We want a low mobile robot for warehouse operators who run their own fleets and pay for their own repairs. It drives under a wheeled cart, lifts it, carries it and sets it down. Each robot goes out with its own cart, and we load-test the pair with real weights before delivery. Plan on 300 sets a year. I'd like to build a set for about 14,000 euros, and a customer's fitter should manage repairs with ordinary hand tools.

It has to take 1,000 kg of goods on the cart, with their centre up to 150 mm off the middle and 650 mm above the floor when carried. The carts in use are 1,200 mm square, with 330 mm clear underneath and 950 mm between the castors, and ours should match. No part of the robot may stick out from under a cart, and the cart's castors must come up at least 20 mm. If power fails, the load stays up. The robot has to turn on the spot inside a 1.35 m circle, and the goods must be able to keep facing the same way while it turns. Laden, I want at least 1 m/s and a stop within 0.8 m from full speed. Floors are level, dry concrete with sills up to 4 mm.

There are position codes on the floor and under the middle of each cart, and the robot has to read both. It should run 8 hours on a charge and recharge by itself at the 48 V floor docks, which have two contacts on 52 mm centres. People walk in the same aisles, so ISO 3691-4 applies. Keep the robot under 350 kg, because that's what the customers' service lift tables take.

## Design

**What 1,000 kg becomes at the floor**

I allow 84 kg for the cart and 245 kg for the robot, so 1,329 kg rolls, or 13.0 kN. The lift raises the goods, the cart and about 70 kg of its own moving parts: 1,154 kg, or 11.3 kN. The hard case is a stop with the goods high and 150 mm off centre. It unloads one drive wheel just when grip is needed.

**A 330 mm gap, used from both sides**

The deck is 300 mm high when lowered and 360 raised. That leaves 30 mm to drive in and 30 mm of lift under a 330 mm cart. The body is 1,112 mm long over its bumpers and 800 wide over the hub caps, which leaves 75 mm on each side between the castors.

Carriage, turntable, deck and mat stack up to 84 mm, so everything below must stay under 216 mm. An upright lift motor, 133 mm long and starting at the 126 mm drive face, would reach 259 mm even without a reducer. The motor therefore lies flat on a right-angle reducer.

Steering four wheels would also turn the robot on the spot, but needs more motors. Two driven wheels on the centre line do it, and the 185 mm body corners bring the swept circle to 1,197 mm.

**Grip that grows with the load**

The usual answer is a drive wheel pressed down by a spring. Stopping at 1.2 m/s² takes 1,329 × 1.2 = 1.6 kN, which at a friction of 0.5 needs 3.2 kN on the drive wheels. The empty robot weighs only 2.4 kN, so such springs would lift it off its castors.

Instead, each drive wheel shares a rocker with a rear castor, and a cross rocker carries the two front castors. The frame rests on three pins, and both drive wheels and all four castors follow the floor. The side pins are 170 mm behind the axle. They carry 69% of a centred load and pass 60% of that to the drive wheels: 42%, or 5.5 kN.

On three pins alone the front axle would not resist roll, and the side rockers would take the whole sideways weight shift. Two polyurethane springs, 158 mm either side of the front pin, make the front axle share it, with 2 × 1,500 N/mm × 158², about 1,300 N m per degree.

**Wheels that run on their own bearings**

Starting at 0.5 m/s² takes 665 N, and rolling at 2% another 260 N. That is 46 N m per wheel. A 750 W motor with a 20:1 planetary reducer gives 45 N m continuously and 120 at peak.

If the wheel were keyed straight to the reducer's shaft and also ran on its own bearings, it would be held twice, and every fitting error would load the reducer. The wheel therefore runs on two 61820 bearings, each rated 18.3 kN, against a worst wheel load estimated at 4.7 kN. A bronze Oldham disc passes the torque and lets the wheel lie up to 1 mm off the shaft. Its groove flanks are 67 mm long and bear about 6 mm high, so the peak gives 6 × 120,000 / (6 × 67²) = 27 MPa, which is low for bronze.

**Lifting round an open centre**

The codes above and below need a clear middle, which rules out a central screw and makes a scissor lift awkward. Three ball screws stand on a 265 mm radius. With the load offset towards one of them, that screw carries about 7.5 kN of weight and 1.4 kN more in a stop, against a rating of 16.9.

Three motors would need synchronising and cost more. One 400 W motor drives all three screws through a toothed belt, so the carriage stays level. The screws need 11,300 × 0.005 / (2π × 0.9) = 10 N m together, and the 12:1 reducer gives 15 before losses. The full 60 mm takes about 3 s. The motor's brake holds 24 N m at the screws, where the load turns back with 9. Four 30 mm posts in ball bushes take the 1.4 kN of braking force, so the screws are not bent.

**Keeping the goods facing one way**

A slewing ring with outside teeth carries the deck. The loaded cart has an inertia of about 1,084 × 1.2² / 6 = 260 kg m². Reaching 43 degrees a second in one second takes 195 N m, and the drive is rated at 250. Its motor rides on the carriage and nothing electric turns with the deck, so there is no slip ring.

**Steel where it is welded, aluminium where it is lifted**

At 300 a year, casting patterns for a frame this size pay back slowly. The frame is mostly laser-cut S355 with tabs and slots, welded. Its three screw-housing seats are milled from below afterwards, in one set-up, because welding would pull them out of line. The shafts and housings are turned.

Carriage and deck are routed aluminium plate, about 33 kg together. In steel they would weigh about 95 kg.

Covers are vacuum-formed ABS, since injection moulds this large don't suit the price. The forms are shared: one top cover and one end panel serve both ends, and two side-cover shapes serve both sides. One side stays open for the load test, so the drive can be watched.

**A cart to match**

The cart is welded from 50 × 50 × 2.5 mm tube under a 3 mm deck. Parked with an offset load, one rail takes 6.6 kN over 1,100 mm: 6,600 × 1,100 / 8 over a section modulus of 6,800 mm³ is 133 MPa, against a yield of 235. The inner bearers are 230 mm apart and leave the code in view. The cart stands with 332 mm clear.

With the goods' centre 150 mm off towards a corner, one castor of the parked cart carries about 363 kg, and 387 when all four wheels trail 35 mm the other way. If that castor also stands on a 4 mm sill, the frame's eight tubes twist under goods that give with them, and add about 8 × 80,000 × 268,000 × 4 / 1,150³ = 450 N, or 46 kg. That makes 433 kg, and a castor rated at 350 would fall 83 short. The cart therefore has castors rated at 500 kg. They cost more, but with the same 105 × 52 mm wheels and the same height they keep the clear height and the room between them.

**Bought parts and wiring**

Motors, reducers, screws, bearings, castors, battery, drives and safety controller are catalogue items that an operator can reorder. Above the roof, the scanners may be only 69 mm high to fit under the lowered deck. That is lower than most safety scanners, and one that suits the robot's ends has still to be found. Fifty-six leads run mostly outside the frame's side walls, clear of the carriage. Seven go to moving parts and hang in loops from a clipped bridge. The cable openings in the walls have rubber edging.

**Building it and opening it again**

The guides, front screw and lift drive go in while the end walls are free. Then come the rockers with their wheels, the rear screws, belt, electrics, carriage, covers and deck. Each post has 1 mm of play in the carriage and is tightened only once it has found its own bush.

For service, the deck comes off with four screws and each top cover with four more. The battery is then under a scanner shelf held by two screws. A worn wheel comes off outwards through its arch, once the cap, flange and circlip are out.

**Check against the brief**

- **Payload:** met by calculation for the parts summed here. The parked cart's most loaded castor carries about 433 kg on a 4 mm sill, against a rating of 500. The lift, screws and wheel bearings hold too. The slewing ring, which has no load rating yet, the rockers, pins and frame, and the robot's castors on a sill still need their sums. The whole load path is to be proved in the load test, whose weights are drawn about 100 mm off the middle and must move out to 150.
- **Fit under the cart:** met, at 1,112 × 800 × 300 mm.
- **Castors off the floor:** met, 30 mm, or 28 with our own cart.
- **Matching cart:** met empty, but not shown laden. It is 1,200 mm square with 332 mm clear and about 967 between castors at their worst swivel. Swung outward, they reach 66 mm past the frame. A laden rail can sag 5 × 6,600 × 1,100³ / (384 × 210,000 × 170,000) = 3.2 mm, which leaves 329 clear. The legs must grow by 4 mm, which leaves 24 mm of lift.
- **Load stays up without power:** met, 24 N m against 9.
- **Turning circle:** met, 1,197 mm. The turntable is endless, so the goods can keep their heading.
- **Speed:** met, 1.2 m/s laden; 3,000 rpm through 20:1 would give 1.57.
- **Stopping:** 0.66 m, from 1.2² / (2 × 1.2) plus 50 ms of reaction. That time is a guess until the scanner is chosen; 0.8 m allows about 165 ms. To be tested: with the worst offset I estimate a needed friction of 0.42. The same weight shift limits starts and cornering to 0.5 m/s². A full stop while cornering that hard just lifts a wheel, so the cornering limit must come down; how far has to be worked out.
- **Sills:** there is 20 mm under the lowest housings, and I rate it for 5 mm taken at 0.3 m/s or more. To be tested.
- **Codes:** two cameras look up and down through the open centre. Reading is to be tested.
- **Running time:** 90% of 1,920 Wh at an estimated 207 W is 8.3 h, which is a thin margin: a battery that has lost 5% of its capacity falls short. It takes a larger battery or a lower draw. To be tested.
- **Charging:** the 48 V contacts on 52 mm centres match the dock. Docking by itself is to be tested.
- **ISO 3691-4:** missed as it stands. The scanners look out above the 255 mm roof and can't see a 200 mm body lying on the floor. Ahead, a depth camera covers this and has to be assessed. Backwards there is only the switching edge, so the robot backs only to dock, at 0.1 m/s, and stops within about 9 mm. Before release both scanners must move down into the robot's ends and scan below 200 mm; their room beside the battery and servo drives, and their view past the cart's castors, have to be worked out. The model doesn't have this change yet: it still shows the scanners above the roof.
- **Robot mass:** 245 kg is an estimate, and the pieces add up nearer 290. Both are under 350; to be weighed.
- **Repairs:** hand tools suffice for the jobs above, but lifting the battery out means taking the deck off. To be tried with a fitter.
- **Price:** not costed, so 14,000 euros isn't shown; the parts need quotes before release. The single lift motor, the laser-cut frame and the shared vacuum-formed covers serve it.

design.py (build123d, millimetres) builds the pieces and their assembly, and ends with product, the parts list, where each made piece names the folder of its shop programs. Its other words: bodies: what moves as one, the first standing still; joins: how the copies of a body hold; joints: a tree, each at 0 in the pose drawn; stops: copies that meet at the end of a range; couples: gears, screws, belts and cables; rolls: how it runs on the floor; springs: their two ends; cables: drawn only; order: each copy with the way it comes from, and how far; show: about six seconds of the product at work; along: threaded on before the wire is fixed; carries: the load of its use; yearly: how many are made in a year; spec: the ratings, loads, sizes and flows of such a product; drives: what moves each axis; tools: tool points with their payload. Part 1 of 5:

FILE: design.py
import functools
import math
import re

from build123d import *


# ---------------------------------------------------------------- stock and standard sizes
T_THIN, T_SHEET, T_CAP, T_STRAP, T_WALL, T_BASE, T_PAD, T_DECK, T_BAR = 1.52, 3.04, 3.42, 4.76, 6.35, 7.94, 9.53, 12.7, 19.05
BEND_R = {T_THIN: 1.5, T_SHEET: 4, T_STRAP: 6, T_WALL: 15}  # inside radius for each gauge
PITCH = {3: 0.5, 4: 0.7, 5: 0.8, 6: 1, 8: 1.25, 10: 1.5, 12: 1.75, 16: 2}
CLEAR = {3: 3.4, 4: 4.5, 5: 5.5, 6: 6.6, 8: 9, 10: 11, 12: 13.5, 16: 17.5}
CAP_HEAD = {3: (5.5, 2.5), 4: (7, 3), 5: (8.5, 4), 6: (10, 5), 8: (13, 6), 10: (16, 8), 12: (18, 10), 16: (24, 14)}  # ISO 4762: head, key
BUTTON_HEAD = {3: (5.7, 1.65, 2), 4: (7.6, 2.2, 2.5), 5: (9.5, 2.75, 3)}  # ISO 7380: head, height, key
SUNK_HEAD, SUNK_KEY = 2.24, {3: 2, 5: 3, 6: 4, 8: 5}  # ISO 10642: head in diameters, key
NUT = {6: (10, 5.2), 8: (13, 6.8), 12: (18, 10.8), 16: (24, 14.8)}  # ISO 4032: across flats, height
WASHER = {4: (4.3, 9, 0.8), 6: (6.4, 12, 1.6), 16: (17, 30, 3)}  # ISO 7089
STANDOFF = {3: (5.5, 6), 4: (7, 8)}  # across flats, stud
LEAD_IN = 0.5
EDGE_BREAK = 0.4  # on the cut edges that a hand meets, where a piece is too large to tumble
X, Y, Z = Vector(1, 0, 0), Vector(0, 1, 0), Vector(0, 0, 1)
SIDES = (-1, 1)  # right (the open side), left
ENDS = (0, 180)  # front, rear

# ---------------------------------------------------------------- body outline and covers
HALF_L, HALF_W, CORNER_R, BOW_R = 542, 395, 185, 1500
CORNER_Y = HALF_W - CORNER_R
BOW_END = math.degrees(math.asin(CORNER_Y / (BOW_R - CORNER_R)))
CORNER_X = HALF_L - BOW_R + (BOW_R - CORNER_R) * math.cos(math.radians(BOW_END))
SHELL, SHELL_BOTTOM, SHELL_LIP, EAVE, ROOF = 3, 55, 224, 240, 255
CROWN_W, EAVE_R, SEAM, SPLIT_Y, SKIRT_X, SKIRT_R = 72, 16, 1, 330, 419, 9
COLLAR, COLLAR_TOP, COLLAR_DRAFT, COLLAR_R = (332, 282, 100), 272, 10, 30  # half length, half width, corner
ARCH_R, ARCH_RIM, EMBOSS, EMBOSS_DEEP = 114, 135, (210, 240), 3  # the sunk panel ends so far out at its foot and at the roof
COVER_SCREW_X, COVER_SCREW_Y, ARCH_SCREW, ROOF_POST = 60, 305, (25, 222), (400, 90)
ROOF_PLUG, PLUG_HOLE, PLUG_RIM, PLUG_BARB = (310, -304), (44, 24, 7), (3, 1.5), (0.6, 1.5)  # the hole's length, width and corner; each lip's reach and height
ROOF_GAP, SHELF_GAP, SKIRT_GAP = 10, 40, 30  # standoffs under the covers
STRIP_T, STRIP_X, STRIP_Z, STRIP_END, STRIP_SCREWS = 2, 248, (54, 90), 15, (268, 322)
STRIP_MID = sum(STRIP_Z) / 2
BAND_IN, BAND_X, BAND_LOW, BAND_SCREWS = SHELL + STRIP_T, 114, 53, (145, 205)
BAND_BACK, PANEL_PLAY = BAND_IN + T_STRAP, 0.2  # room for the forming tolerance
PANEL_IN, PANEL_X, PANEL_TOP, PANEL_SCREWS = BAND_BACK + PANEL_PLAY, 412, 229, (-40, -8, 8, 40)
RECESS_DRAFT, RECESS_R = 35, 4.5
SCREEN_X, SCREEN_Z, SCREEN_RECESS, SCREEN_BEZEL, SCREEN_BODY, SCREEN_HOLES = 523, 155, (196, 108), (160, 100, 8), (130, 74, 15), (146, 88)
STOP_X, STOP_Y, STOP_Z, STOP_RECESS, STOP_HOLE = 501, -215, 136, (104, 50), 22.3  # IEC 60947-5-1 panel hole
CONTROLS_Y, KEY_NOTCH = (215, 250), (3.2, 12.2)  # in the recess opposite the stop button; width and reach of the notch for the key switch's lug
STOP_PLATE, BUTTON_PANEL = (STOP_HOLE, 45, 1), 2  # the yellow ground; the panel for which the buttons' nuts are drawn
LIGHT_Z, LIGHT_H, LIGHT_T, LIGHT_ARC, LIGHT_SLANT, LIGHT_LEAD, LEAD_HOLE = 208, 16, 5, (6, 58), 45, 8, 8
BUMPER_OUT, BUMPER_END, BUMPER_R, BUMPER_LEAD = 14, 70, 11, -7
BUMPER_STEP = (4, 4)  # the nose lies lower than the foot: how far out the step is, and how deep

# ---------------------------------------------------------------- frame
FLOOR, WALL_TOP = 33, 246  # the walls reach up to the roof, and keep the harness off the carriage
BASE_Z = FLOOR - T_BASE
ROCKER_OUT, THRUST_T, END_PLAY = 320, 3.7, 0.8  # the play takes up the rolled plate's thickness
ROCKER_GAP = THRUST_T + END_PLAY / 2
WALL_OUT = ROCKER_OUT - T_BAR - ROCKER_GAP - T_PAD
WALL_IN, CROSS_IN = WALL_OUT - T_WALL, 320
CROSS_OUT = CROSS_IN + T_WALL
BULKHEAD_X, BULKHEAD_TOP, BULKHEAD_DIP, RIB_X, RIB_TOP = -196, 205, (110, 120), 200, 80
TAB, TAB_DEEP, TAB_PLAY, SIDE_TABS, CROSS_TABS = 40, 6, 0.4, (-250, 170), (-80, 80)
WHEEL_NOTCH, MOTOR_WINDOW = (112, 291), (104, 127, 108.5)  # half length, inner edge; width, height, middle
WAY_D, SIDE_WAYS, REAR_WAY, LOW_WAY = 50, [(148, 178), (250, 110)], (235, 170), (60, 55)  # cable ways
TIE_D, TIE_Z, SIDE_TIES, CROSS_TIES = 6, WALL_TOP - 11, (-290, 110, 200, 290), (-250, -150, 150, 250)  # holes for cable ties
WAY_SLOT, BULKHEAD_WAY, BULKHEAD_WAY_R = (70, 26), (190, 150, 110, 70), 25
TRIM_T, TRIM_LIP = 1.5, 3  # the rubber edging in each cable way
BRIDGE_X, BRIDGE_W, BRIDGE_TOP, BRIDGE_GAP, BRIDGE_LUG = 104, 24, 164, 8, (34, 22)  # the lug's length, and its screw from the wall
CLIPS = [(8, -165), (5, -115), (5, -30), (5, 12), (5, 45), (5, 80), (5, 115), (8, 165), (8, 205)]  # cable, place on the bridge
CLIP_BAND, CLIP_T, CLIP_LINER, CLIP_W, CLIP_LEGS = 12, 0.8, 1.5, 14.4, 1.8  # P-clips
CLIP_SIZES = {5: (11.5, 3.62, 272), 8: (12.5, 4.7, 281)}  # from the cable to the screw; the lining's straight run and its arc
WALL_GUSSET, GUSSET_X = (80, 165, 15), -72  # foot, height, ends
WALL_FLANGE, FLANGE_LEVEL, END_PAD_W = (65, 100, 25), 185, 200  # the front wall's rib: depth, half length at that depth, depth at its ends
CAMERA_HOLE, DRIVER_NOTCH = 64, 16
BEAM_X, BEAM_LEG, BEAM_LOW, BEAM_FOOT, BEAM_SCREWS, BEAM_SCREW_Z = (-256, 92), (41, 135), 216, 185, (-150, 75), 197
BEAM_WINDOW = (20, 40, 175)  # in the leg: width, height, middle
BEAM_TOP, BEAM_OUT = ROOF - SHELL - ROOF_GAP, HALF_W - SHELL - SKIRT_GAP
SHELF_TOP, SHELF_END, SHELF_W, SHELF_SCREW = ROOF - SHELL - SHELF_GAP, 500, 210, (70, 234)

# ---------------------------------------------------------------- suspension
# The drive wheels bear 42 % of the laden weight. At full lift, with the rated load's centre 650 high and 150 off the axis in any direction:
#   a straight stop at 1.2 m/s2 leaves 1,050 N on the lighter wheel and needs a mean friction of 0.42 (0.30 with the test load);
#   the first wheel lifts at 1.65 m/s2 sideways (0.5 during that stop) or 1.15 m/s2 forward, and the laden robot starts and corners at 0.5 m/s2;
#   a castor bears 3.8 kN at most on a level floor, and a drive wheel 4.7 kN.
AXLE_Z, PIVOT_X, PIVOT_Z, END_PIVOT_Z, SWING, STOP_ARM = 100, -170, 135, 125, 3, 80
PIVOT, SWING_STOP = (PIVOT_X, PIVOT_Z), (PIVOT_X - STOP_ARM, PIVOT_Z)
END_ROCKER_X = CROSS_OUT + T_PAD + ROCKER_GAP
PIVOT_PAD = (150, 88, 45)  # length, height, pivot from one end; it lies across the bulkhead's end
PIN_D, PIN_SPIGOT, PIN_HEAD, BUSH_D, BUSH_L, THRUST_D = 45, 25, 8, 54, 20, 78
PIN_JOURNAL = PIN_D - 0.15  # the bushes close by 0.06 as they are pressed in
BOSS_D, BOSS_SPIGOT, BOSS_L, END_BOSS_L = 72, 66, 54, 78  # each boss's bushes stand either side of the line between its rocker's wheels
BOSS_GREASE, END_GREASE = 30.5, 40  # the nipples, from the bosses' inner ends
PIN_L, END_PIN_L = BOSS_L + 2 * ROCKER_GAP, END_BOSS_L + 2 * ROCKER_GAP
PIN_BORE, PIN_RECESS = 17, (26, 18)  # the side pins take their screws' heads
NIPPLE, GREASE_THREAD = (9, 12.5, 8, 5.5), 8  # DIN 71412 C, M6: across flats, height, height of the head, thread
SWING_HOLE = round(CAP_HEAD[12][0] + 4 * STOP_ARM * math.sin(math.radians(SWING / 2)), 1)
CASTOR_Y, CASTOR_H, CASTOR_D, CASTOR_TRAIL, CASTOR_HOLES, CASTOR_CUT = 255, 105, 75, 24, 62, 156
CASTOR_WHEEL, CASTOR_CROWN, CASTOR_AXLE = (6.5, 36.5), 2.5, 17  # each wheel's faces from the fork's middle
CASTOR_PAD, CASTOR_REACH, PAD_GUSSET = (90, 45), ROCKER_OUT - CASTOR_Y, (70, 35)
CASTOR_X, PAD_TOP = END_ROCKER_X + CASTOR_REACH, CASTOR_H + T_PAD
HUB_BOSS, PIVOT_EYE, ROCKER_TAIL, ROCKER_KNEE, ROCKER_TOP = 72, 48, -450, (-325, -290, 65), (152, 172)
ROCKER_BELLY = (-160, 60)
TOOLING_HOLE = (-400, 134)  # holds the rocker down on the mill
# Two polyurethane springs between the front axle and the base plate give it 1,300 N m a degree against roll. Their screws are set on a level floor to take up the welded frame's errors
ROLL_SPRING, ROLL_SPRING_FREE, ROLL_PRELOAD, ROLL_X, ROLL_Y = (40, 13.5), 40, 1, 374, 158  # outside, bore
ROLL_SPRING_L, ROLL_SPRINGS = ROLL_SPRING_FREE - ROLL_PRELOAD, [(ROLL_X, s * ROLL_Y) for s in SIDES]
SPRING_CAP, SPRING_SPIGOT, SPRING_SOCKET, SPRING_SCREW = (44, 15), (13, 6), (12.5, 10), 45  # diameter and height of each; the screw's length
SPRING_STUD = 8  # the head of this cap screw stands in the spring's bore and seats its foot
SPRING_LUG, SPRING_LUG_TOP = (54, 40), PAD_TOP
END_ROCKER_HALF = [(100, 80), (128, PAD_TOP), (300, PAD_TOP), (300, 152), (90, 170)]
END_ROCKER = END_ROCKER_HALF + [(-y, z) for y, z in END_ROCKER_HALF[::-1]]

# ---------------------------------------------------------------- drive wheels; z runs outward from the rocker's face
WHEEL_D, RIM_D, WHEEL_IN, WHEEL_OUT, TREAD_R = 200, 184, 18, 77, 4
TREAD_KEYS, TREAD_KEY = (26, 39, 52, 65), (4, 2)  # grooves that lock the tread on the rim: places; width, depth
HUB_BEARING, HUB_SEAL, BEARING_Z = (100, 125, 13), (110, 130, 8), 30  # 61820, packed with grease; DIN 3760
HUB_BORE, HUB_JOURNAL, HUB_SHOULDER = HUB_BEARING[1] - 0.03, HUB_BEARING[0] - 0.02, 120  # N7 for the ring that turns, g6 for the one that stands
CLIP_Z, SPACER_BORE = BEARING_Z + 2 * HUB_BEARING[2], 118
CIRCLIP_GROOVE, CIRCLIP_SLOT, CIRCLIP_T, CIRCLIP_LUG, CIRCLIP_B, CIRCLIP_HOLE, CIRCLIP_WIDE, CIRCLIP_GAP = 96.5, 3.15, 3, 9.6, 9, 3.5, 7, 9.8  # DIN 471-100
SPINDLE_FLANGE, SPINDLE_BOLTS, SPINDLE_SPIGOT, SPINDLE_END, SPINDLE_BORE = (140, 12), 120, 8, 65, 82
GEAR_FACE, SPINDLE_WEB, GEAR_PILOT, GEAR_BOLTS, GEAR_D, GEAR_L = 37, 10, 60, 70, 80, 111
AXLE_D, AXLE_COLLAR, AXLE_SEAT, AXLE_END, AXLE_THREAD = 20, 25, GEAR_FACE + 4, GEAR_FACE + 35, 13  # the reducer's shaft, with its collar and its M5 centre hole
FLANGE_D, FLANGE_T, FLANGE_BOLTS, FLANGE_RECESS, FLANGE_SLOT = 158, 10, 140, (110, 2), 100  # the recess's diameter and depth, the slot's length
FLANGE_Z = WHEEL_OUT - FLANGE_T
FLANGE_FLOOR = FLANGE_Z + FLANGE_RECESS[1]
# The wheel runs on its own bearings alone. An Oldham coupling drives it: a greased bronze disc slides along x on the hub's tongue, and along y in the flange's slot
COUPLING_D, COUPLING_BARREL, COUPLING_WEB, HUB_TONGUE, DISC_TONGUE, TONGUE_H = 78, 36, 7, 40, 20, 7
COUPLING_FLOAT, COUPLING_END_PLAY, TONGUE_PLAY = 1, 0.8, 0.06  # each way across the axis, along it, and at the H8/f7 flanks
BARREL_PROUD = 0.5  # the hub's barrel stands proud of the shaft, so that the cap clamps it on the collar
COUPLING_HOLE, BARREL_END = COUPLING_BARREL + 2 * COUPLING_FLOAT, AXLE_END + BARREL_PROUD
DISC_FACE = FLANGE_FLOOR - COUPLING_END_PLAY
DISC_SEAT = DISC_FACE - COUPLING_WEB
DISC_IN, DISC_OUT = DISC_SEAT - TONGUE_H, DISC_FACE + TONGUE_H
CAP_D, CAP_BOLTS, RIM_THREAD, CAP_THREAD = 188, 169, 13, 8
CAP_RING = (148, 2.4, 0.6)  # the groove in the cap's face: diameter, width, depth
KEY_20, KEY_14 = (6, 28, 2.5, 2.8), (5, 22, 2, 2.3)  # DIN 6885: width, length, height over the shaft, depth in the hub
BIG_MOTOR = dict(frame=80, spigot=70, bolts=90, screw=6, shaft=19, out=35, stack=95, brake=28, cap=20, clamp=5)  # 750 W
SMALL_MOTOR = dict(frame=60, spigot=50, bolts=70, screw=4, shaft=14, out=30, stack=85, brake=30, cap=18, clamp=4)  # 400 W
MOTOR_FLANGE_T, SOCKET_H, CLAMP_Z = 8, 12, 13
DRIVE_RATIO, LIFT_RATIO, TURN_RATIO = 20, 12, 50

# ---------------------------------------------------------------- lift
DECK_LOW, STROKE, RAISED = 300, 60, 35  # deck face lowered, stroke, lift as it stands
MAT_T, RING_H, RING_STEP = 3, 40, 10
DECK_TOP = DECK_LOW + RAISED
DECK_Z = DECK_TOP - MAT_T - T_DECK
RING_TOP = DECK_Z - T_PAD
CARRIAGE_TOP = RING_TOP - RING_H
CARRIAGE_Z = CARRIAGE_TOP - T_BAR
CARRIAGE, CARRIAGE_BORE, CARRIAGE_R, SCREW_PASS = (316, 266, 91), 250, 20, 30
SCREW_R, SCREW_D, SCREW_LEAD, SCREW_TOP, JOURNAL = 265, 25, 5, 268, 20
SCREWS = [(round(SCREW_R * math.cos(math.radians(a)), 1), round(SCREW_R * math.sin(math.radians(a)), 1)) for a in (0, 120, 240)]
SCREW_BEARING, SCREW_BEARING_Z, LOCK_NUT = (20, 47, 14), 46, (32, 9.6)  # 7204; GUK 20 x 1
SCREW_FOOT = SCREW_BEARING_Z - 12
# The housings go in from below, where nothing stands in the cutter's way: their bores and seats are milled in one set-up after welding.
# Each hangs on eight M6 screws of class 10.9, which clamp with 56 kN against the 9 kN of the most loaded ball screw.
HOUSING_D, HOUSING_BOLTS, HOUSING_BORE, HOUSING_CAP = 74, 61, 40, 7
HOUSING_FLANGE, HOUSING_FLANGE_BOLTS = (108, 6), (90, 8, 22.5)  # diameter, thickness; circle, count, first angle
SPOT_D, SPOT_DEEP = HOUSING_FLANGE[0] + 2, 0.8
HOUSING_SEAT = BASE_Z + SPOT_DEEP
HOUSING_FOOT = HOUSING_SEAT - HOUSING_FLANGE[1]
HOUSING_TOP = SCREW_BEARING_Z + 2 * SCREW_BEARING[2]
BALL_NUT, NUT_BOLTS, NUT_ANGLES = (40, 51, 62, 10), 51, (0, 45, 135, 180, 225, 315)  # DIN 69051: body, length, flange, its thickness
SEAT_D, SEAT_H, SEAT_BOLTS, SEAT_ANGLES = 84, 20, 66, (67.5, 112.5, 247.5, 292.5)
PULLEY_TEETH, BELT_PITCH, BELT_W, BELT_Z, PULLEY_Z, PULLEY_TOP = 36, 5, 25, 88, 85, 116  # HTD 5M
PULLEY_R, BELT_LAND, BELT_BACK = PULLEY_TEETH * BELT_PITCH / (2 * math.pi), 0.57, 1.2
IDLERS, IDLER_D, IDLER_BORE, IDLER_Z, IDLER_W, IDLER_FOOT = [(-70, 90), (-70, -90), (75, -90)], 44, 15, 86, 29, 32
LIFT_DRIVE = (205, -235)
SMALL_ANGLE = dict(frame=60, pilot=40, bolts=52, screw=5, neck=25, shaft=14, key=KEY_14, collar=10, out=35, reach=60)  # the lift's right-angle reducer
BIG_ANGLE = dict(frame=80, pilot=60, bolts=70, screw=6, neck=25, shaft=20, key=KEY_20, collar=4, out=35, reach=70)  # the turntable's
LIFT_FACE = PULLEY_TOP + SMALL_ANGLE["collar"]
LIFT_BRACKET, LIFT_BOLTS, TENSION = (72, 36, 218), [(y, z) for y in (-24, 0, 24) for z in (173, 207)], 10  # width, nose, top
POST_X, POST_Y, POST_D, POST_SPIGOT, POST_THREAD, BUFFER_T = 290, 150, 30, (20, 17), 22, 2
GUIDE_W, GUIDE_L, GUIDE_T, GUIDE_WING, GUIDE_BUSH, GUIDE_HOLES, GUIDE_THREAD = 78, 72, 59.5, 49, (45, 64), 58, 18  # housed self-aligning ball bush 30
POST_SEAT = POST_SPIGOT[0] + 1  # each post finds its own bush on the welded frame before its screw is tightened
STOP_DISC, IDLER_CAP, SHAFT_CAP = 52, 26, 26
GUIDE_TOP = CARRIAGE_Z - RAISED - BUFFER_T
POST_L = GUIDE_L + STROKE + 2 * BUFFER_T
POSTS = [(x, y) for x in (POST_X, -POST_X) for y in (-POST_Y, POST_Y)]
SENSOR_Y, SENSOR_BRACKET, SENSOR_Z = 202, (44, 50, 150), (76, 134)  # width, foot, top
SENSOR_NOSE, SENSOR_TAIL = 27, 23  # from its lock nut: set to 2 mm from its target
SENSOR_FEET = [(POST_X + x, SENSOR_Y + 34) for x in (-11, 11)]

# ---------------------------------------------------------------- turntable and deck
MODULE, RING_TEETH, PINION_TEETH, BACKLASH, PINION_W = 3, 150, 18, 0.15, 25
PINION_X = -MODULE * (RING_TEETH + PINION_TEETH) / 2
RING_BORE, RING_RACE, RING_INNER_BOLTS, RING_OUTER_BOLTS, RING_BOLTS = 340, 396, 364, 420, 12
PINION_HUB = (36, RING_STEP - BIG_ANGLE["collar"])
TURN_FLANGE, TURN_BOLTS, TURN_WINDOW, HOME_SENSOR = (84, 134), (40, 106), 84, (200, 70)
LIFTING_THREADS = (450, 300)  # M10, for eye bolts
GUARD_X, GUARD, GUARD_FOOT, GUARD_SCREWS = -297, (144, 38, 75), 18, (10, 90)  # width, height, depth; from its back, apart
GUARD_HOLES = [(GUARD_X - GUARD_SCREWS[0], s * GUARD_SCREWS[1] / 2) for s in SIDES]
RING_PLATE, RING_LOBE = (334, 464), 28
DECK_HALF_L, DECK_HALF_W, DECK_CORNER, DECK_OPENING = 480, 360, 170, 332
CUP_CIRCLE, CUP_D, CUP_BORE, CUP_FLOOR, CUP_SINK, CUP_DISH = 490, 58, 11, 5, 0.7, (46, 24, 4)
CUP_H = T_DECK + MAT_T - CUP_FLOOR - CUP_SINK
FUNNEL_D, FUNNEL_MOUTH, FUNNEL_FLOOR, FUNNEL_DEEP, FUNNEL_POST, FUNNEL_GAP = 324, 204, 144, 30, 280, 55
FUNNEL_WINDOW, FUNNEL_NOTCH, GLASS = 104, (14, 56), (142, 142, 2)

# ---------------------------------------------------------------- electrics
BAY_Y, BAY_TOP, BAY_FOOT, BAY_FOOT_HOLE = 326, 232, 42, 28
BAY_X, BAY_W, BAY_FEET = 261, 228, 120
SWITCH_X, SWITCH_W, SWITCH_FEET = -342, 144, 50
BOX_X, BOX_Z, BOX, BOX_NOTCH = 280, 166, (165, 132), (98, 44)
BOARD, BOARD_T, BOARD_HOLES, BOARD_GAP, BOARD_ROOM = (150, 116), 1.6, (136, 102), 10, 40
PLUG_COLUMNS, PLUG_ROWS, PLUG_H = (65, 48), (37.5, 22.5, 7.5, -7.5, -22.5, -37.5), 7.4  # on the board
PLUG_SPOTS = [(x, y) for x in PLUG_COLUMNS for y in PLUG_ROWS][:9]
MARKER, MARKER_AT = (5, 18, 55), (-161, -378, 157)  # bore, outside, length
SHORT_MARKER, SHORT_MARKER_AT = (*MARKER[:2], 22), (-260, -352, 123)
BOX_DEEP = BOARD_GAP + BOARD_T + BOARD_ROOM + T_THIN
CONTACTOR, CONTACTOR_HOLES = (-325, 150), 72
RELAY, FUSE, SMALL_HOLES = (-395, 180), (-395, 92), 74
SAFETY, SAFETY_SIZE, SAFETY_HOLES, SAFETY_ROWS, SAFETY_PLUGS = (172, 166), (45, 100, 52), 112, (14, 36), (39, 26, 13, 0, -13, -26, -39)
BATTERY_X, BATTERY, BATTERY_HOLES = -415, (158, 350, 170), (130, 368)
DRIVES, DRIVE_SIZE, DRIVE_HOLES = [(450, y) for y in (-124, -62, 62, 124)], (90, 34, 110), 100
DRIVE_SOCKETS = (33, 11, -11, -33)  # supply, bus, encoder, motor
CHOPPER_X, CHOPPER, CHOPPER_HOLES = 460, (100, 70, 38), 110
SCANNER_X, SCANNER, SCANNER_HEAD, SCANNER_HOLES, SCANNER_PASS = 465, (62, 62, 32), (58, 37), 76, (74, 86)
STAND, STAND_FEET = (42, 64, 170, 82), [(69, y) for y in (-20, 20)]  # leg, width, top, toe
CAMERA, CAMERA_HOLES = (38, 38, 32), 50
CHARGER, CHARGE_BLOCK, CHARGE_BOSS, CHARGE_HOLES = (140, 0), (96, 132, 10), (64, 104), (80, 116)
CONTACT, CONTACT_PITCH, CONTACT_SINK, CONTACT_POST = (52, 40), 52, 1.5, (14, 22, 4)  # the post: shank, collar, its height
LUG_W, LUG_T, LUG_REACH, LUG_TUBE = 11, 2, 20.5, (6.8, 4.8, 9)  # 10 mm2, M6; tube: outside, bore, length

# ---------------------------------------------------------------- test cart and its load
CART, TUBE, TUBE_WALL, TUBE_R, CART_BEARERS = 1200, 50, 2.5, 5, (-345, -115, 115, 345)
CART_TOP = DECK_TOP + TUBE + T_SHEET
CART_RIM, STITCH, STITCH_PITCH, CART_GUSSET = 24, (160, 4), 190, 65
STITCH_GAPS = [(k - 2.5) * STITCH_PITCH for k in range(6)]
LEG_XY, FOOT_TOP, FOOT, FOOT_HOLES, TAPE_Z = (CART - TUBE) / 2, 160, (110, 80), (86, 56), (200, 263)
LEG_SCREW_Z = 180
CART_DECK_HOLES = [(s * CART_BEARERS[-1], y) for s in SIDES for y in (-450, 450)]  # they hold the deck on the router, and take plug welds to the outer bearers
LEGS = [(x, y) for y in (-LEG_XY, LEG_XY) for x in (-LEG_XY, LEG_XY)]
CART_WHEEL, CART_TRAIL, CART_AXLE, CART_SWIVELS = (105, 52), 35, 95, (-100, 30, 190, 10)
BLOCK_BASE, BLOCK_TOP, BLOCK_H, BLOCK_SLOT, HANDLE = (254, 320), (208, 265), 285, (104, 80), (24, 22)
LOWER_ROWS, LOWER_X, LOWER_PITCH = (-420, -40, 340), 18, 266
UPPER_ROWS, UPPER_X, UPPER_PITCH = (-355, -30), 10, 255
STRAP_W, STRAP_T, STRAP_ROWS, CROSS_STRAP_X, SEAL_Z = 35, 1.5, (-388, -35), 385, 125
LOWER_COLUMNS = [LOWER_X + (k - 1.5) * LOWER_PITCH for k in range(4)]
UPPER_COLUMNS = [UPPER_X + (k - 1.5) * UPPER_PITCH for k in range(4)]

# ---------------------------------------------------------------- turned pieces: (diameter, z) corners, and a chamfer where there is one
PIN_PROFILE, END_PIN_PROFILE = ([(PIN_BORE, -9), (PIN_SPIGOT - 0.03, -9, 1), (PIN_SPIGOT - 0.03, 0), (PIN_JOURNAL, 0, LEAD_IN), (PIN_JOURNAL, long, LEAD_IN), (THRUST_D, long), (THRUST_D, long + PIN_HEAD, 1)]
                                for long in (PIN_L, END_PIN_L))
PIN_SEAT, END_PIN_SEAT = PIN_L + PIN_HEAD - PIN_RECESS[1], END_PIN_L + PIN_HEAD  # where the screws' heads bear
PIN_PROFILE += [(PIN_RECESS[0], PIN_L + PIN_HEAD, LEAD_IN), (PIN_RECESS[0], PIN_SEAT, LEAD_IN), (PIN_BORE, PIN_SEAT)]
END_PIN_PROFILE += [(PIN_BORE, END_PIN_SEAT)]
BUSH_PROFILE = [(PIN_D, -BUSH_L, LEAD_IN), (BUSH_D + 0.08, -BUSH_L, LEAD_IN), (BUSH_D + 0.08, 0), (THRUST_D, 0), (THRUST_D, THRUST_T, LEAD_IN), (PIN_D, THRUST_T, 1)]
BOSS_PROFILE, END_BOSS_PROFILE = ([(BUSH_D, 0, 1), (BOSS_SPIGOT - 0.2, 0, LEAD_IN), (BOSS_SPIGOT - 0.2, T_BAR), (BOSS_D, T_BAR), (BOSS_D, long, LEAD_IN), (BUSH_D, long, 1)] for long in (BOSS_L, END_BOSS_L))
SPRING_CAP_PROFILE = [(0, -SPRING_SPIGOT[1]), (SPRING_SPIGOT[0], -SPRING_SPIGOT[1], 1), (SPRING_SPIGOT[0], 0), (SPRING_CAP[0], 0, LEAD_IN), (*SPRING_CAP, 1), (SPRING_SOCKET[0], SPRING_CAP[1]),
                      (SPRING_SOCKET[0], SPRING_CAP[1] - SPRING_SOCKET[1]), (0, SPRING_CAP[1] - SPRING_SOCKET[1])]
SPINDLE_PROFILE = [(SPINDLE_BORE, -SPINDLE_SPIGOT, 1), (HUB_BEARING[0] - 0.05, -SPINDLE_SPIGOT, 1), (HUB_BEARING[0] - 0.05, 0), (SPINDLE_FLANGE[0], 0, LEAD_IN), (*SPINDLE_FLANGE, LEAD_IN),
                   (HUB_SEAL[0], SPINDLE_FLANGE[1]), (HUB_SEAL[0], BEARING_Z, 1.5), (HUB_JOURNAL, BEARING_Z), (HUB_JOURNAL, CLIP_Z), (CIRCLIP_GROOVE, CLIP_Z), (CIRCLIP_GROOVE, CLIP_Z + CIRCLIP_SLOT),
                   (HUB_JOURNAL, CLIP_Z + CIRCLIP_SLOT), (HUB_JOURNAL, SPINDLE_END, 1), (SPINDLE_BORE + 2, SPINDLE_END, LEAD_IN), (SPINDLE_BORE + 2, GEAR_FACE + SPINDLE_WEB),
                   (GEAR_PILOT, GEAR_FACE + SPINDLE_WEB), (GEAR_PILOT, GEAR_FACE, LEAD_IN), (SPINDLE_BORE, GEAR_FACE)]
RIM_PROFILE = [(HUB_SEAL[1], WHEEL_IN, 1), (RIM_D, WHEEL_IN), (RIM_D, WHEEL_OUT), (FLANGE_D, WHEEL_OUT, LEAD_IN), (FLANGE_D, FLANGE_Z), (HUB_BORE, FLANGE_Z, 1), (HUB_BORE, BEARING_Z), (HUB_SHOULDER, BEARING_Z),
               (HUB_SHOULDER, WHEEL_IN + HUB_SEAL[2]), (HUB_SEAL[1], WHEEL_IN + HUB_SEAL[2])]
SPACER_PROFILE = [(SPACER_BORE, CLIP_Z, LEAD_IN), (HUB_BEARING[1] - 0.2, CLIP_Z, LEAD_IN), (HUB_BEARING[1] - 0.2, FLANGE_Z, LEAD_IN), (SPACER_BORE, FLANGE_Z, LEAD_IN)]
FLANGE_PROFILE = [(COUPLING_HOLE, FLANGE_FLOOR, LEAD_IN), (FLANGE_RECESS[0], FLANGE_FLOOR), (FLANGE_RECESS[0], FLANGE_Z, LEAD_IN), (FLANGE_D - 0.12, FLANGE_Z, LEAD_IN), (FLANGE_D - 0.12, WHEEL_OUT),
                  (COUPLING_HOLE, WHEEL_OUT, LEAD_IN)]
COUPLING_HUB_PROFILE = [(AXLE_D, AXLE_SEAT, LEAD_IN), (COUPLING_BARREL, AXLE_SEAT, 1), (COUPLING_BARREL, DISC_IN), (COUPLING_D, DISC_IN, LEAD_IN), (COUPLING_D, DISC_SEAT, LEAD_IN), (COUPLING_BARREL, DISC_SEAT),
                        (COUPLING_BARREL, BARREL_END, 1), (AXLE_D, BARREL_END, LEAD_IN)]
COUPLING_DISC_PROFILE = [(COUPLING_HOLE, DISC_IN, LEAD_IN), (COUPLING_D, DISC_IN, LEAD_IN), (COUPLING_D, DISC_OUT, LEAD_IN), (COUPLING_HOLE, DISC_OUT, LEAD_IN)]
HOUSING_PROFILE = [(HOUSING_BORE, HOUSING_FOOT, LEAD_IN), (HOUSING_FLANGE[0], HOUSING_FOOT, 1), (HOUSING_FLANGE[0], HOUSING_SEAT, LEAD_IN), (HOUSING_D - 0.15, HOUSING_SEAT), (HOUSING_D - 0.15, HOUSING_TOP, 1),
                   (SCREW_BEARING[1] + 0.02, HOUSING_TOP, LEAD_IN), (SCREW_BEARING[1] + 0.02, SCREW_BEARING_Z), (HOUSING_BORE, SCREW_BEARING_Z)]  # H7
SEAT_PROFILE = [(SCREW_PASS, 0, LEAD_IN), (SEAT_D, 0, LEAD_IN), (SEAT_D, SEAT_H, LEAD_IN), (SCREW_PASS, SEAT_H, LEAD_IN)]
IDLER_POST_PROFILE = [(CLEAR[8], 0), (IDLER_FOOT, 0, LEAD_IN), (IDLER_FOOT, IDLER_Z - FLOOR, 5), (IDLER_BORE - 0.03, IDLER_Z - FLOOR), (IDLER_BORE - 0.03, IDLER_Z - FLOOR + IDLER_W - 0.5, LEAD_IN), (CLEAR[8], IDLER_Z - FLOOR + IDLER_W - 0.5)]
POST_PROFILE = [(0, -POST_L), (POST_D, -POST_L, 1), (POST_D, 0, LEAD_IN), (POST_SPIGOT[0] - 0.03, 0), (POST_SPIGOT[0] - 0.03, POST_SPIGOT[1], 1), (0, POST_SPIGOT[1])]
PINION_PROFILE = [(BIG_ANGLE["shaft"], -PINION_HUB[1], LEAD_IN), (PINION_HUB[0], -PINION_HUB[1], LEAD_IN), (PINION_HUB[0], 0), (MODULE * (PINION_TEETH + 2), 0, 1), (MODULE * (PINION_TEETH + 2), PINION_W, 1),
                  (BIG_ANGLE["shaft"], PINION_W, LEAD_IN)]
CONTACT_POST_PROFILE = [(CLEAR[6], -T_BASE - CHARGE_BLOCK[2]), (CONTACT_POST[0], -T_BASE - CHARGE_BLOCK[2], LEAD_IN), (CONTACT_POST[0], 0), (CONTACT_POST[1], 0), (*CONTACT_POST[1:], LEAD_IN), (CLEAR[6], CONTACT_POST[2])]
CUP_PROFILE = [(CUP_BORE, 0), (CUP_D - 0.3, 0, LEAD_IN), (CUP_D - 0.3, CUP_H, 1), (CUP_DISH[0], CUP_H), (CUP_DISH[1], CUP_H - CUP_DISH[2]), (SUNK_HEAD * 8, CUP_H - CUP_DISH[2]), (CUP_BORE, CUP_H - CUP_DISH[2] - (SUNK_HEAD * 8 - CUP_BORE) / 2)]


# ================================================================ helpers
def polar(r, angle, centre=(0, 0)):
    return centre[0] + r * math.cos(math.radians(angle)), centre[1] + r * math.sin(math.radians(angle))


def circle_of(d, count, first=0, centre=(0, 0)):
    return [polar(d / 2, first + k * 360 / count, centre) for k in range(count)]


def corners_of(w, h, centre=(0, 0)):
    return [(centre[0] + i * w / 2, centre[1] + j * h / 2) for i in (-1, 1) for j in (-1, 1)]


def pair_of(w, h, centre=(0, 0)):
    return [(centre[0] + i * w / 2, centre[1] + i * h / 2) for i in (-1, 1)]


def at(x, y, z, up=Z, along=X):
    return Location(Plane((x, y, z), x_dir=along, z_dir=up))


def broken(profile):
    """A turned profile with its chamfers worked in."""
    points = []
    for k, (d, z, *c) in enumerate(profile):
        for other in (profile[k - 1], profile[(k + 1) % len(profile)]) if c else ():
            step = Vector((other[0] - d) / 2, other[1] - z).normalized() * c[0]
            points.append((d + 2 * step.X, z + step.Y))
        points += [] if c else [(d, z)]
    return points


def half_section(profile):
    with BuildSketch(Plane.XZ) as section:
        Polygon(*[(d / 2, z) for d, z in broken(profile)], align=None)
    return section.sketch


def block(size, z=0, x=0, y=0, mode=Mode.ADD):
    with Locations((x, y, z)):
        Box(*size, align=(Align.CENTER, Align.CENTER, Align.MIN), mode=mode)


def rod(d, z0, z1, places=((0, 0),), mode=Mode.ADD):
    with Locations(*[(x, y, min(z0, z1)) for x, y in places]):
        Cylinder(d / 2, abs(z1 - z0), align=(Align.CENTER, Align.CENTER, Align.MIN), mode=mode)


def bore(d, z0, z1, places=((0, 0),)):
    rod(d, z0, z1, places, Mode.SUBTRACT)


def holes(d, places):
    with Locations(*places):
        Hole(d / 2)


def sunk_holes(size, z, places):
    with Locations(*[(x, y, z) for x, y in places]):
        CounterSinkHole(CLEAR[size] / 2, SUNK_HEAD * size / 2, counter_sink_angle=90)


def blind_threads(size, z, depth, places):
    """Tapped from the face at z (downward for a positive depth), with the drill two pitches deeper."""
    bore(size, z, z - depth, places)
    bore(round(size - PITCH[size] + 0.01, 1), z, z - depth - math.copysign(2 * PITCH[size], depth), places)


def break_edges(plate):
    """Breaks the edges of a plate's lower and upper face."""
    levels = plate.edges().group_by(Axis.Z)
    chamfer(levels[0] + levels[-1], EDGE_BREAK)


def sockets(d, length, places):
    """Round plug sockets that stand out of a unit; places are Locations whose z points outward."""
    with Locations(*places):
        Cylinder(d / 2, length, align=(Align.CENTER, Align.CENTER, Align.MIN))


def outline(inset=0, z=0, half_l=HALF_L, half_w=HALF_W, corner=CORNER_R):
    """The plan of body and deck: straight sides, bowed ends, round corners."""
    bow, cy = (half_l - BOW_R, 0), half_w - corner
    turn = math.degrees(math.asin(cy / (BOW_R - corner)))
    centre = polar(BOW_R - corner, turn, bow)
    a, m, b = (polar(corner - inset, angle, centre) for angle in (turn, 45, 90))
    with BuildSketch(Plane.XY.offset(z)) as plan:
        with BuildLine():
            for s in (1, -1):
                ThreePointArc((s * a[0], -a[1]), (s * (half_l - inset), 0), (s * a[0], a[1]))
                Line((-b[0], s * b[1]), (b[0], s * b[1]))
                for t in (1, -1):
                    ThreePointArc(*[(s * x, t * y) for x, y in (a, m, b)])
        make_face()
    return plan.sketch


def rim_point(angle, inset):
    """The point of the front outline whose normal has that angle."""
    if abs(angle) <= BOW_END:
        return polar(BOW_R - inset, angle, (HALF_L - BOW_R, 0))
    return polar(CORNER_R - inset, angle, (CORNER_X, math.copysign(CORNER_Y, angle)))


def on_rim(angle, inset, z, outward=1):
    return at(*rim_point(angle, inset), z, Vector(*polar(outward, angle)), Z)


def rim_sector(first, last, z):
    """The part of the plan between two normals of the front outline."""
    with BuildSketch(Plane.XY.offset(z)) as sector:
        Polygon(rim_point(first, 60), rim_point(first, -60), (HALF_L + 150, rim_point(first, -60)[1]), (HALF_L + 150, rim_point(last, -60)[1]), rim_point(last, -60), rim_point(last, 60), align=None)
    return sector.sketch


def octagon(half_l, half_w, cut, r, z=0):
    with BuildSketch(Plane.XY.offset(z)) as plan:
        Rectangle(2 * half_l, 2 * half_w)
        chamfer(plan.vertices(), cut)
        fillet(plan.vertices(), r)
    return plan.sketch


def folded(path, t, plane):
    """The section of a bent sheet: path runs along one face, turning square; the metal lies on its left."""
    points = [Vector(*p) for p in path]
    ways = [(b - a).normalized() for a, b in zip(points, points[1:])]
    lefts = [Vector(-w.Y, w.X) * t for w in ways]
    others = [points[0] + lefts[0], *(p + a + b for p, a, b in zip(points[1:], lefts, lefts[1:])), points[-1] + lefts[-1]]
    with BuildSketch(plane) as section:
        Polygon(*points, *others[::-1], align=None)
        for k in range(1, len(points) - 1):
            inner, outer = (others[k], points[k]) if ways[k - 1].cross(ways[k]).Z > 0 else (points[k], others[k])
            fillet(section.vertices().sort_by_distance(outer)[0], BEND_R[t] + t)
            fillet(section.vertices().sort_by_distance(inner)[0], BEND_R[t])
    return section.sketch


def gear_outline(teeth, z, steps):
    """Involute teeth, 20 degrees, with a tooth on +x."""
    pitch = MODULE * teeth / 2
    base, tip, root = pitch * math.cos(math.radians(20)), pitch + MODULE, pitch - 1.25 * MODULE
    involute = lambda r: math.sqrt((r / base) ** 2 - 1) - math.acos(base / r)
    half = lambda r: math.degrees((math.pi * MODULE / 2 - BACKLASH) / (2 * pitch) + involute(pitch) - involute(max(r, base)))
    start = max(base, root)
    radii = [root] * (root < base) + [start + (tip - start) * k / steps for k in range(steps + 1)]
    flank = [(r, -half(r)) for r in radii] + [(r, half(r)) for r in radii[::-1]]
    with BuildSketch(Plane.XY.offset(z)) as teeth_sketch:
        Polygon(*[polar(r, a + k * 360 / teeth) for k in range(teeth) for r, a in flank], align=None)
    return teeth_sketch.sketch


def hub_keyway(d, key, z0, z1):
    block((d / 2 + key[3], key[0], z1 - z0), z0, (d / 2 + key[3]) / 2, mode=Mode.SUBTRACT)


def key_shape(d, key, z):
    """A round-ended key's outline on the floor of its seat, on the +x side of a shaft along z."""
    with BuildSketch(Plane((d / 2 + key[2] - key[0], 0, z), x_dir=Z, z_dir=X)) as shape:
        SlotOverall(key[1], key[0])
    return shape.sketch


# ================================================================ frame
HOUSING_HOLES = [p for s in SCREWS for p in circle_of(*HOUSING_FLANGE_BOLTS, s)]
BAY_FOOT_HOLES = [(x + dx, s * (BAY_Y + BAY_FOOT_HOLE)) for x, w in ((BAY_X, BAY_FEET), (SWITCH_X, SWITCH_FEET)) for s in SIDES for dx in (-w / 2, w / 2)]
DRIVE_FEET = [p for d in DRIVES for p in pair_of(DRIVE_HOLES, 0, d)]
CHOPPER_FEET = pair_of(CHOPPER_HOLES, 0, (CHOPPER_X, 0))
CASTORS = [(x, s * CASTOR_Y) for x in (-CASTOR_X, CASTOR_X) for s in SIDES]
GUIDE_BOLTS = [p for y in (-POST_Y, POST_Y) for p in corners_of(GUIDE_HOLES, GUIDE_HOLES, (y, GUIDE_TOP - GUIDE_L / 2))]
BAND_HOLES = [at(x, HALF_W - BAND_IN, (FLOOR + BAND_LOW) / 2, Y) for x in BAND_SCREWS]
SHELF_BOLTS = pair_of(2 * SHELF_SCREW[0], 0, (0, SHELF_SCREW[1]))


def make_base_plate():
    with BuildPart() as plate:
        with BuildSketch():
            add(outline(BAND_IN))
            with Locations(*[(0, s * HALF_W) for s in SIDES]):
                RectangleRounded(2 * WHEEL_NOTCH[0], 2 * (HALF_W - WHEEL_NOTCH[1]), 25, mode=Mode.SUBTRACT)
            with Locations(CHARGER):
                RectangleRounded(CHARGE_BOSS[0] + 1, CHARGE_BOSS[1] + 1, 8, mode=Mode.SUBTRACT)
            with Locations(*[(x, s * (WALL_IN + T_WALL / 2)) for x in SIDE_TABS for s in SIDES]):  # slots for the walls' tabs
                Rectangle(TAB + TAB_PLAY, T_WALL + TAB_PLAY, mode=Mode.SUBTRACT)
            with Locations(*[(x + T_WALL / 2, y) for x in (-CROSS_OUT, BULKHEAD_X, RIB_X, CROSS_IN) for y in CROSS_TABS]):
                Rectangle(T_WALL + TAB_PLAY, TAB + TAB_PLAY, mode=Mode.SUBTRACT)
        extrude(amount=T_BASE)
        holes(CASTOR_CUT, CASTORS)
        holes(CAMERA_HOLE, [(0, 0)])
        holes(8, IDLERS)
        holes(SPRING_STUD, ROLL_SPRINGS)
        holes(6, BAY_FOOT_HOLES + corners_of(*BATTERY_HOLES, (BATTERY_X, 0)))
        holes(5, STAND_FEET + SENSOR_FEET + corners_of(*CHARGE_HOLES, CHARGER))
        holes(4, DRIVE_FEET + CHOPPER_FEET)
        chamfer(plate.edges().group_by(Axis.Z)[0], EDGE_BREAK)
        holes(HOUSING_D, SCREWS)
        bore(SPOT_D, 0, SPOT_DEEP, SCREWS)
        holes(6, HOUSING_HOLES)
    return plate.part


def wall_blank(half, top, tabs):
    """An upright wall lying flat: x along it, y the height above the floor."""
    with BuildSketch() as blank:
        with Locations((0, (FLOOR + top) / 2)):
            Rectangle(2 * half, top - FLOOR)
        with Locations(*[(x, FLOOR) for x in tabs]):
            Rectangle(TAB, 2 * TAB_DEEP)
    return blank.sketch


def make_side_wall():
    with BuildPart() as wall:
        with BuildSketch():
            add(wall_blank(CROSS_OUT, WALL_TOP, SIDE_TABS))
            with Locations((0, MOTOR_WINDOW[2])):
                RectangleRounded(*MOTOR_WINDOW[:2], 16, mode=Mode.SUBTRACT)
        extrude(amount=T_WALL)
        holes(WAY_D, SIDE_WAYS)
        holes(CLEAR[16], [PIVOT])
        holes(CLEAR[12], [SWING_STOP])
        holes(5, [(x, BEAM_SCREW_Z) for x in BEAM_SCREWS])
        holes(TIE_D, [(x, TIE_Z) for x in SIDE_TIES])
    return wall.part


def cross_wall():
    with BuildPart() as wall:
        extrude(wall_blank(WALL_IN, WALL_TOP, CROSS_TABS), T_WALL)
        holes(CLEAR[8], GUIDE_BOLTS)
        holes(5, SHELF_BOLTS)
        holes(TIE_D, [(y, TIE_Z) for y in CROSS_TIES])
    return wall.part


def make_rear_wall():
    with BuildPart() as wall:
        add(cross_wall())
        holes(WAY_D, [REAR_WAY])
    return wall.part


def make_front_wall():
    with BuildPart() as wall:
        add(cross_wall())
        holes(CLEAR[16], [(0, END_PIVOT_Z)])
        holes(CLEAR[12], [(STOP_ARM, END_PIVOT_Z)])
        with BuildSketch():  # the lift drive slides in these to tension the belt
            with Locations(*[(LIFT_DRIVE[1] + y, z) for y, z in LIFT_BOLTS]):
                SlotCenterToCenter(TENSION, CLEAR[6])
        extrude(amount=T_WALL, mode=Mode.SUBTRACT)
    return wall.part

def make_bulkhead():
    with BuildPart() as wall:
        with BuildSketch():
            add(wall_blank(WALL_IN, BULKHEAD_TOP, CROSS_TABS))
            with Locations((0, WALL_TOP)):  # the turntable motor sinks into this
                RectangleRounded(2 * BULKHEAD_DIP[0], 2 * (WALL_TOP - BULKHEAD_DIP[1]), 30, mode=Mode.SUBTRACT)
            with Locations(*[(s * BULKHEAD_WAY[0], BULKHEAD_WAY[1]) for s in SIDES]):
                RectangleRounded(*BULKHEAD_WAY[2:], BULKHEAD_WAY_R, mode=Mode.SUBTRACT)
            with Locations(LOW_WAY):
                SlotOverall(*WAY_SLOT, mode=Mode.SUBTRACT)
        extrude(amount=T_WALL)
    return wall.part


def make_floor_rib():
    with BuildPart() as rib:
        extrude(wall_blank(WALL_IN, RIB_TOP, CROSS_TABS), T_WALL)
    return rib.part


def make_wall_gusset():
    foot, high, end = WALL_GUSSET
    with BuildPart() as gusset:
        with BuildSketch():
            Polygon((8, 0), (foot, 0), (foot, end), (end, high), (0, high), (0, 8), align=None)
        extrude(amount=T_WALL)
    return gusset.part


CLIP_HOLES = [(0, y + CLIP_SIZES[d][0]) for d, y in CLIPS]
BRIDGE_HOLES = pair_of(0, 2 * (WALL_IN - BRIDGE_LUG[1]))


def make_cable_bridge():
    """It anchors the loops that hang to the rockers and the carriage."""
    with BuildPart() as bridge:
        with BuildSketch():
            RectangleRounded(BRIDGE_W, 2 * (WALL_IN - BRIDGE_GAP), 3)
            with Locations(*BRIDGE_HOLES):  # slots take up the welded frame's width
                SlotCenterToCenter(3, CLEAR[5], rotation=90, mode=Mode.SUBTRACT)
        extrude(amount=T_WALL)
        holes(5, CLIP_HOLES)
    return bridge.part


def make_bridge_lug():
    """The wall stands at y = 0."""
    with BuildPart() as lug:
        block((BRIDGE_W, BRIDGE_LUG[0], T_WALL), y=BRIDGE_LUG[0] / 2)
        fillet(lug.edges().filter_by(Axis.Z).group_by(Axis.Y)[-1], 5)
        holes(5, [(0, BRIDGE_LUG[1])])
    return lug.part


def make_pivot_pad():
    with BuildPart() as pad:
        with BuildSketch():
            with Locations((PIVOT_PAD[0] / 2 - PIVOT_PAD[2], 0)):
                RectangleRounded(*PIVOT_PAD[:2], 12)
        extrude(amount=T_PAD)
        holes(PIN_SPIGOT, [(0, 0)])
        holes(12, [(STOP_ARM, 0)])
    return pad.part


def make_end_pad():
    """It stands from the base plate to the wall flange, and passes the front axle's overhung moment to both."""
    with BuildPart() as pad:
        with BuildSketch():
            with Locations((0, (FLOOR + FLANGE_LEVEL) / 2 - END_PIVOT_Z)):
                Rectangle(END_PAD_W, FLANGE_LEVEL - FLOOR)
            chamfer(vertices(), 6)
        extrude(amount=T_PAD)
        holes(PIN_SPIGOT, [(0, 0)])
        holes(12, [(STOP_ARM, 0)])
    return pad.part


def make_wall_flange():
    """A level rib across the front wall, from side wall to side wall; the wall stands at x = 0."""
    deep, half, end = WALL_FLANGE
    with BuildPart() as flange:
        with BuildSketch():
            Polygon((0, -WALL_OUT), (end, -WALL_OUT), (deep, -half), (deep, half), (end, WALL_OUT), (0, WALL_OUT), align=None)
            fillet(vertices().filter_by_position(Axis.X, end, deep), 15)
            with Locations(*[(deep, y) for x, y in ROLL_SPRINGS]):  # a driver reaches the roll springs' screws through these
                SlotCenterToCenter(2 * (CROSS_OUT + deep - ROLL_X), DRIVER_NOTCH, mode=Mode.SUBTRACT)
        extrude(amount=T_PAD)
    return flange.part


def make_rim_band():
    with BuildPart() as band:
        extrude(outline(BAND_IN, FLOOR), STRIP_Z[1] - FLOOR)
        extrude(outline(BAND_BACK, FLOOR), STRIP_Z[1] - FLOOR, mode=Mode.SUBTRACT)
        split(bisect_by=Plane.YZ.offset(BAND_X))
        block((2 * STRIP_X, 2 * HALF_W, STRIP_Z[1]), BAND_LOW, mode=Mode.SUBTRACT)
        with Locations(*[on_rim(a, BAND_IN, STRIP_MID) for a in PANEL_SCREWS], *[at(x, s * (HALF_W - BAND_IN), STRIP_MID, Y * s) for x in STRIP_SCREWS for s in SIDES], *BAND_HOLES):
            Hole(4 / 2, 2 * T_STRAP)
        with Locations(on_rim(BUMPER_LEAD, BAND_IN, (FLOOR + BAND_LOW) / 2)):
            Hole(LEAD_HOLE / 2, 2 * T_STRAP)
    return band.part


def make_guard_strip():
    """Even about its middle height, so that one strip serves all four corners."""
    half = (STRIP_Z[1] - STRIP_Z[0]) / 2
    with BuildPart() as strip:
        extrude(outline(SHELL), half, both=True)
        extrude(outline(BAND_IN), half, both=True, mode=Mode.SUBTRACT)
        with BuildSketch():
            Polygon((STRIP_X, CORNER_Y), (CORNER_X, CORNER_Y), rim_point(STRIP_END, -60), (HALF_L, HALF_W), (STRIP_X, HALF_W), align=None)
        extrude(amount=half, both=True, mode=Mode.INTERSECT)
        with Locations(*[at(x, HALF_W - SHELL, 0, Y) for x in STRIP_SCREWS]):
            Hole(CLEAR[4] / 2, 2 * STRIP_T)
    return strip.part


def make_left_beam():
    """A channel over the wheel: it carries the covers and is the cable duct."""
    with BuildPart() as beam:
        extrude(folded([(BEAM_OUT, BEAM_LEG[1]), (BEAM_OUT, BEAM_TOP), (WALL_OUT, BEAM_TOP), (WALL_OUT, BEAM_FOOT)], T_STRAP, Plane.YZ.offset(BEAM_X[0])), BEAM_X[1] - BEAM_X[0], dir=X)
        with BuildSketch(Plane.XZ.offset(-BEAM_OUT)):
            with Locations((BEAM_X[0] + BEAM_LEG[0], BEAM_LOW)):
                RectangleRounded(HALF_L, BEAM_LOW, 6, align=(Align.MIN, Align.MAX))
            with Locations((BEAM_X[0] + BEAM_LEG[0] / 2, BEAM_WINDOW[2])):
                RectangleRounded(*BEAM_WINDOW[:2], 3)
        extrude(amount=T_STRAP, mode=Mode.SUBTRACT)
        with Locations(*[at(x, WALL_OUT, BEAM_SCREW_Z, Y) for x in BEAM_SCREWS]):
            Hole(CLEAR[5] / 2, 2 * T_STRAP)
        with Locations(*[at(s * COVER_SCREW_X, COVER_SCREW_Y, BEAM_TOP) for s in SIDES], *[at(s * ARCH_SCREW[0], BEAM_OUT, ARCH_SCREW[1], Y) for s in SIDES]):
            Hole(4 / 2, 2 * T_STRAP)
    return beam.part


def make_right_beam():
    with BuildPart() as beam:
        add(make_left_beam())
        mirror(about=Plane.XZ, mode=Mode.REPLACE)
    return beam.part


def make_scanner_shelf():
    with BuildPart() as shelf:
        extrude(folded([(CROSS_OUT, WALL_TOP), (CROSS_OUT, SHELF_TOP - T_STRAP), (SHELF_END, SHELF_TOP - T_STRAP)], T_STRAP, Plane.XZ), SHELF_W / 2, both=True)
        chamfer(shelf.edges().filter_by(Axis.Z).group_by(Axis.X)[-1], 45)
        holes(4, pair_of(0, SCANNER_HOLES, (SCANNER_X, 0)) + pair_of(0, 2 * ROOF_POST[1], (ROOF_POST[0], 0)))
        with Locations(*[at(CROSS_OUT, y, z, X, Y) for y, z in SHELF_BOLTS]):
            Hole(CLEAR[5] / 2, 2 * T_STRAP)
    return shelf.part


# ================================================================ suspension
def make_side_rocker():
    with BuildPart() as rocker:
        with BuildSketch() as side:
            Polygon((0, AXLE_Z - HUB_BOSS), (0, AXLE_Z + HUB_BOSS), (ROCKER_KNEE[0], ROCKER_TOP[1]), (ROCKER_TAIL, ROCKER_TOP[0]), (ROCKER_TAIL, PAD_TOP), (ROCKER_KNEE[0], PAD_TOP), ROCKER_KNEE[1:], ROCKER_BELLY, align=None)
            fillet(side.vertices().filter_by_position(Axis.X, ROCKER_KNEE[0] - 1, ROCKER_KNEE[1] + 1), 20)
            with Locations((0, AXLE_Z)):
                Circle(HUB_BOSS)
            with Locations(PIVOT):
                Circle(PIVOT_EYE)
        extrude(amount=T_BAR, dir=Z)
        holes(HUB_BEARING[0], [(0, AXLE_Z)])
        holes(BOSS_SPIGOT, [PIVOT])
        holes(SWING_HOLE, [SWING_STOP])
        holes(CLEAR[8], circle_of(SPINDLE_BOLTS, 6, 0, (0, AXLE_Z)) + [TOOLING_HOLE])
    return rocker.part


def make_end_rocker():
    with BuildPart() as rocker:
        with BuildSketch():
            Polygon(*END_ROCKER, align=None)
        extrude(amount=T_BAR, dir=Z)
        holes(BOSS_SPIGOT, [(0, END_PIVOT_Z)])
        holes(SWING_HOLE, [(STOP_ARM, END_PIVOT_Z)])
    return rocker.part


def pivot_boss(profile, grease):
    with BuildPart() as boss:
        revolve(half_section(profile), Axis.Z)
        with Locations(at(0, 0, grease, Y)):  # for the grease nipple
            bore(6, 0, BOSS_D)
    return boss.part


def make_side_boss():
    return pivot_boss(BOSS_PROFILE, BOSS_GREASE)


def make_end_boss():
    return pivot_boss(END_BOSS_PROFILE, END_GREASE)


def make_spring_lug():
    """It lies under the end rocker, whose back is at x = 0."""
    with BuildPart() as lug:
        block((*SPRING_LUG, T_DECK), x=SPRING_LUG[0] / 2)
        fillet(lug.edges().filter_by(Axis.Z).group_by(Axis.X)[-1], 15)
        holes(12, [(ROLL_X - END_ROCKER_X, 0)])
    return lug.part


def make_spring_cap():
    return turned(SPRING_CAP_PROFILE)


def make_roll_spring():
    with BuildPart() as spring:
        rod(ROLL_SPRING[0], 0, ROLL_SPRING_L)
        holes(ROLL_SPRING[1], [(0, 0)])
    return spring.part


def make_castor_pad():
    """+x points from the castor to its rocker."""
    with BuildPart() as pad:
        with BuildSketch():
            with Locations(((CASTOR_REACH - CASTOR_PAD[1]) / 2, 0)):
                RectangleRounded(CASTOR_REACH + CASTOR_PAD[1], CASTOR_PAD[0], 8)
        extrude(amount=T_PAD)
        holes(CLEAR[8], corners_of(CASTOR_HOLES, CASTOR_HOLES))
    return pad.part


def make_pad_gusset():
    with BuildPart() as gusset:
        with BuildSketch():
            Polygon((0, 0), (PAD_GUSSET[0], 0), (PAD_GUSSET[0], 8), (10, PAD_GUSSET[1]), (0, PAD_GUSSET[1]), align=None)
        extrude(amount=T_PAD)
    return gusset.part


def turned(profile):
    with BuildPart() as piece:
        revolve(half_section(profile), Axis.Z)
    return piece.part


def make_pivot_pin():
    return turned(PIN_PROFILE)


def make_pivot_bush():
    return turned(BUSH_PROFILE)


def make_end_pin():
    return turned(END_PIN_PROFILE)
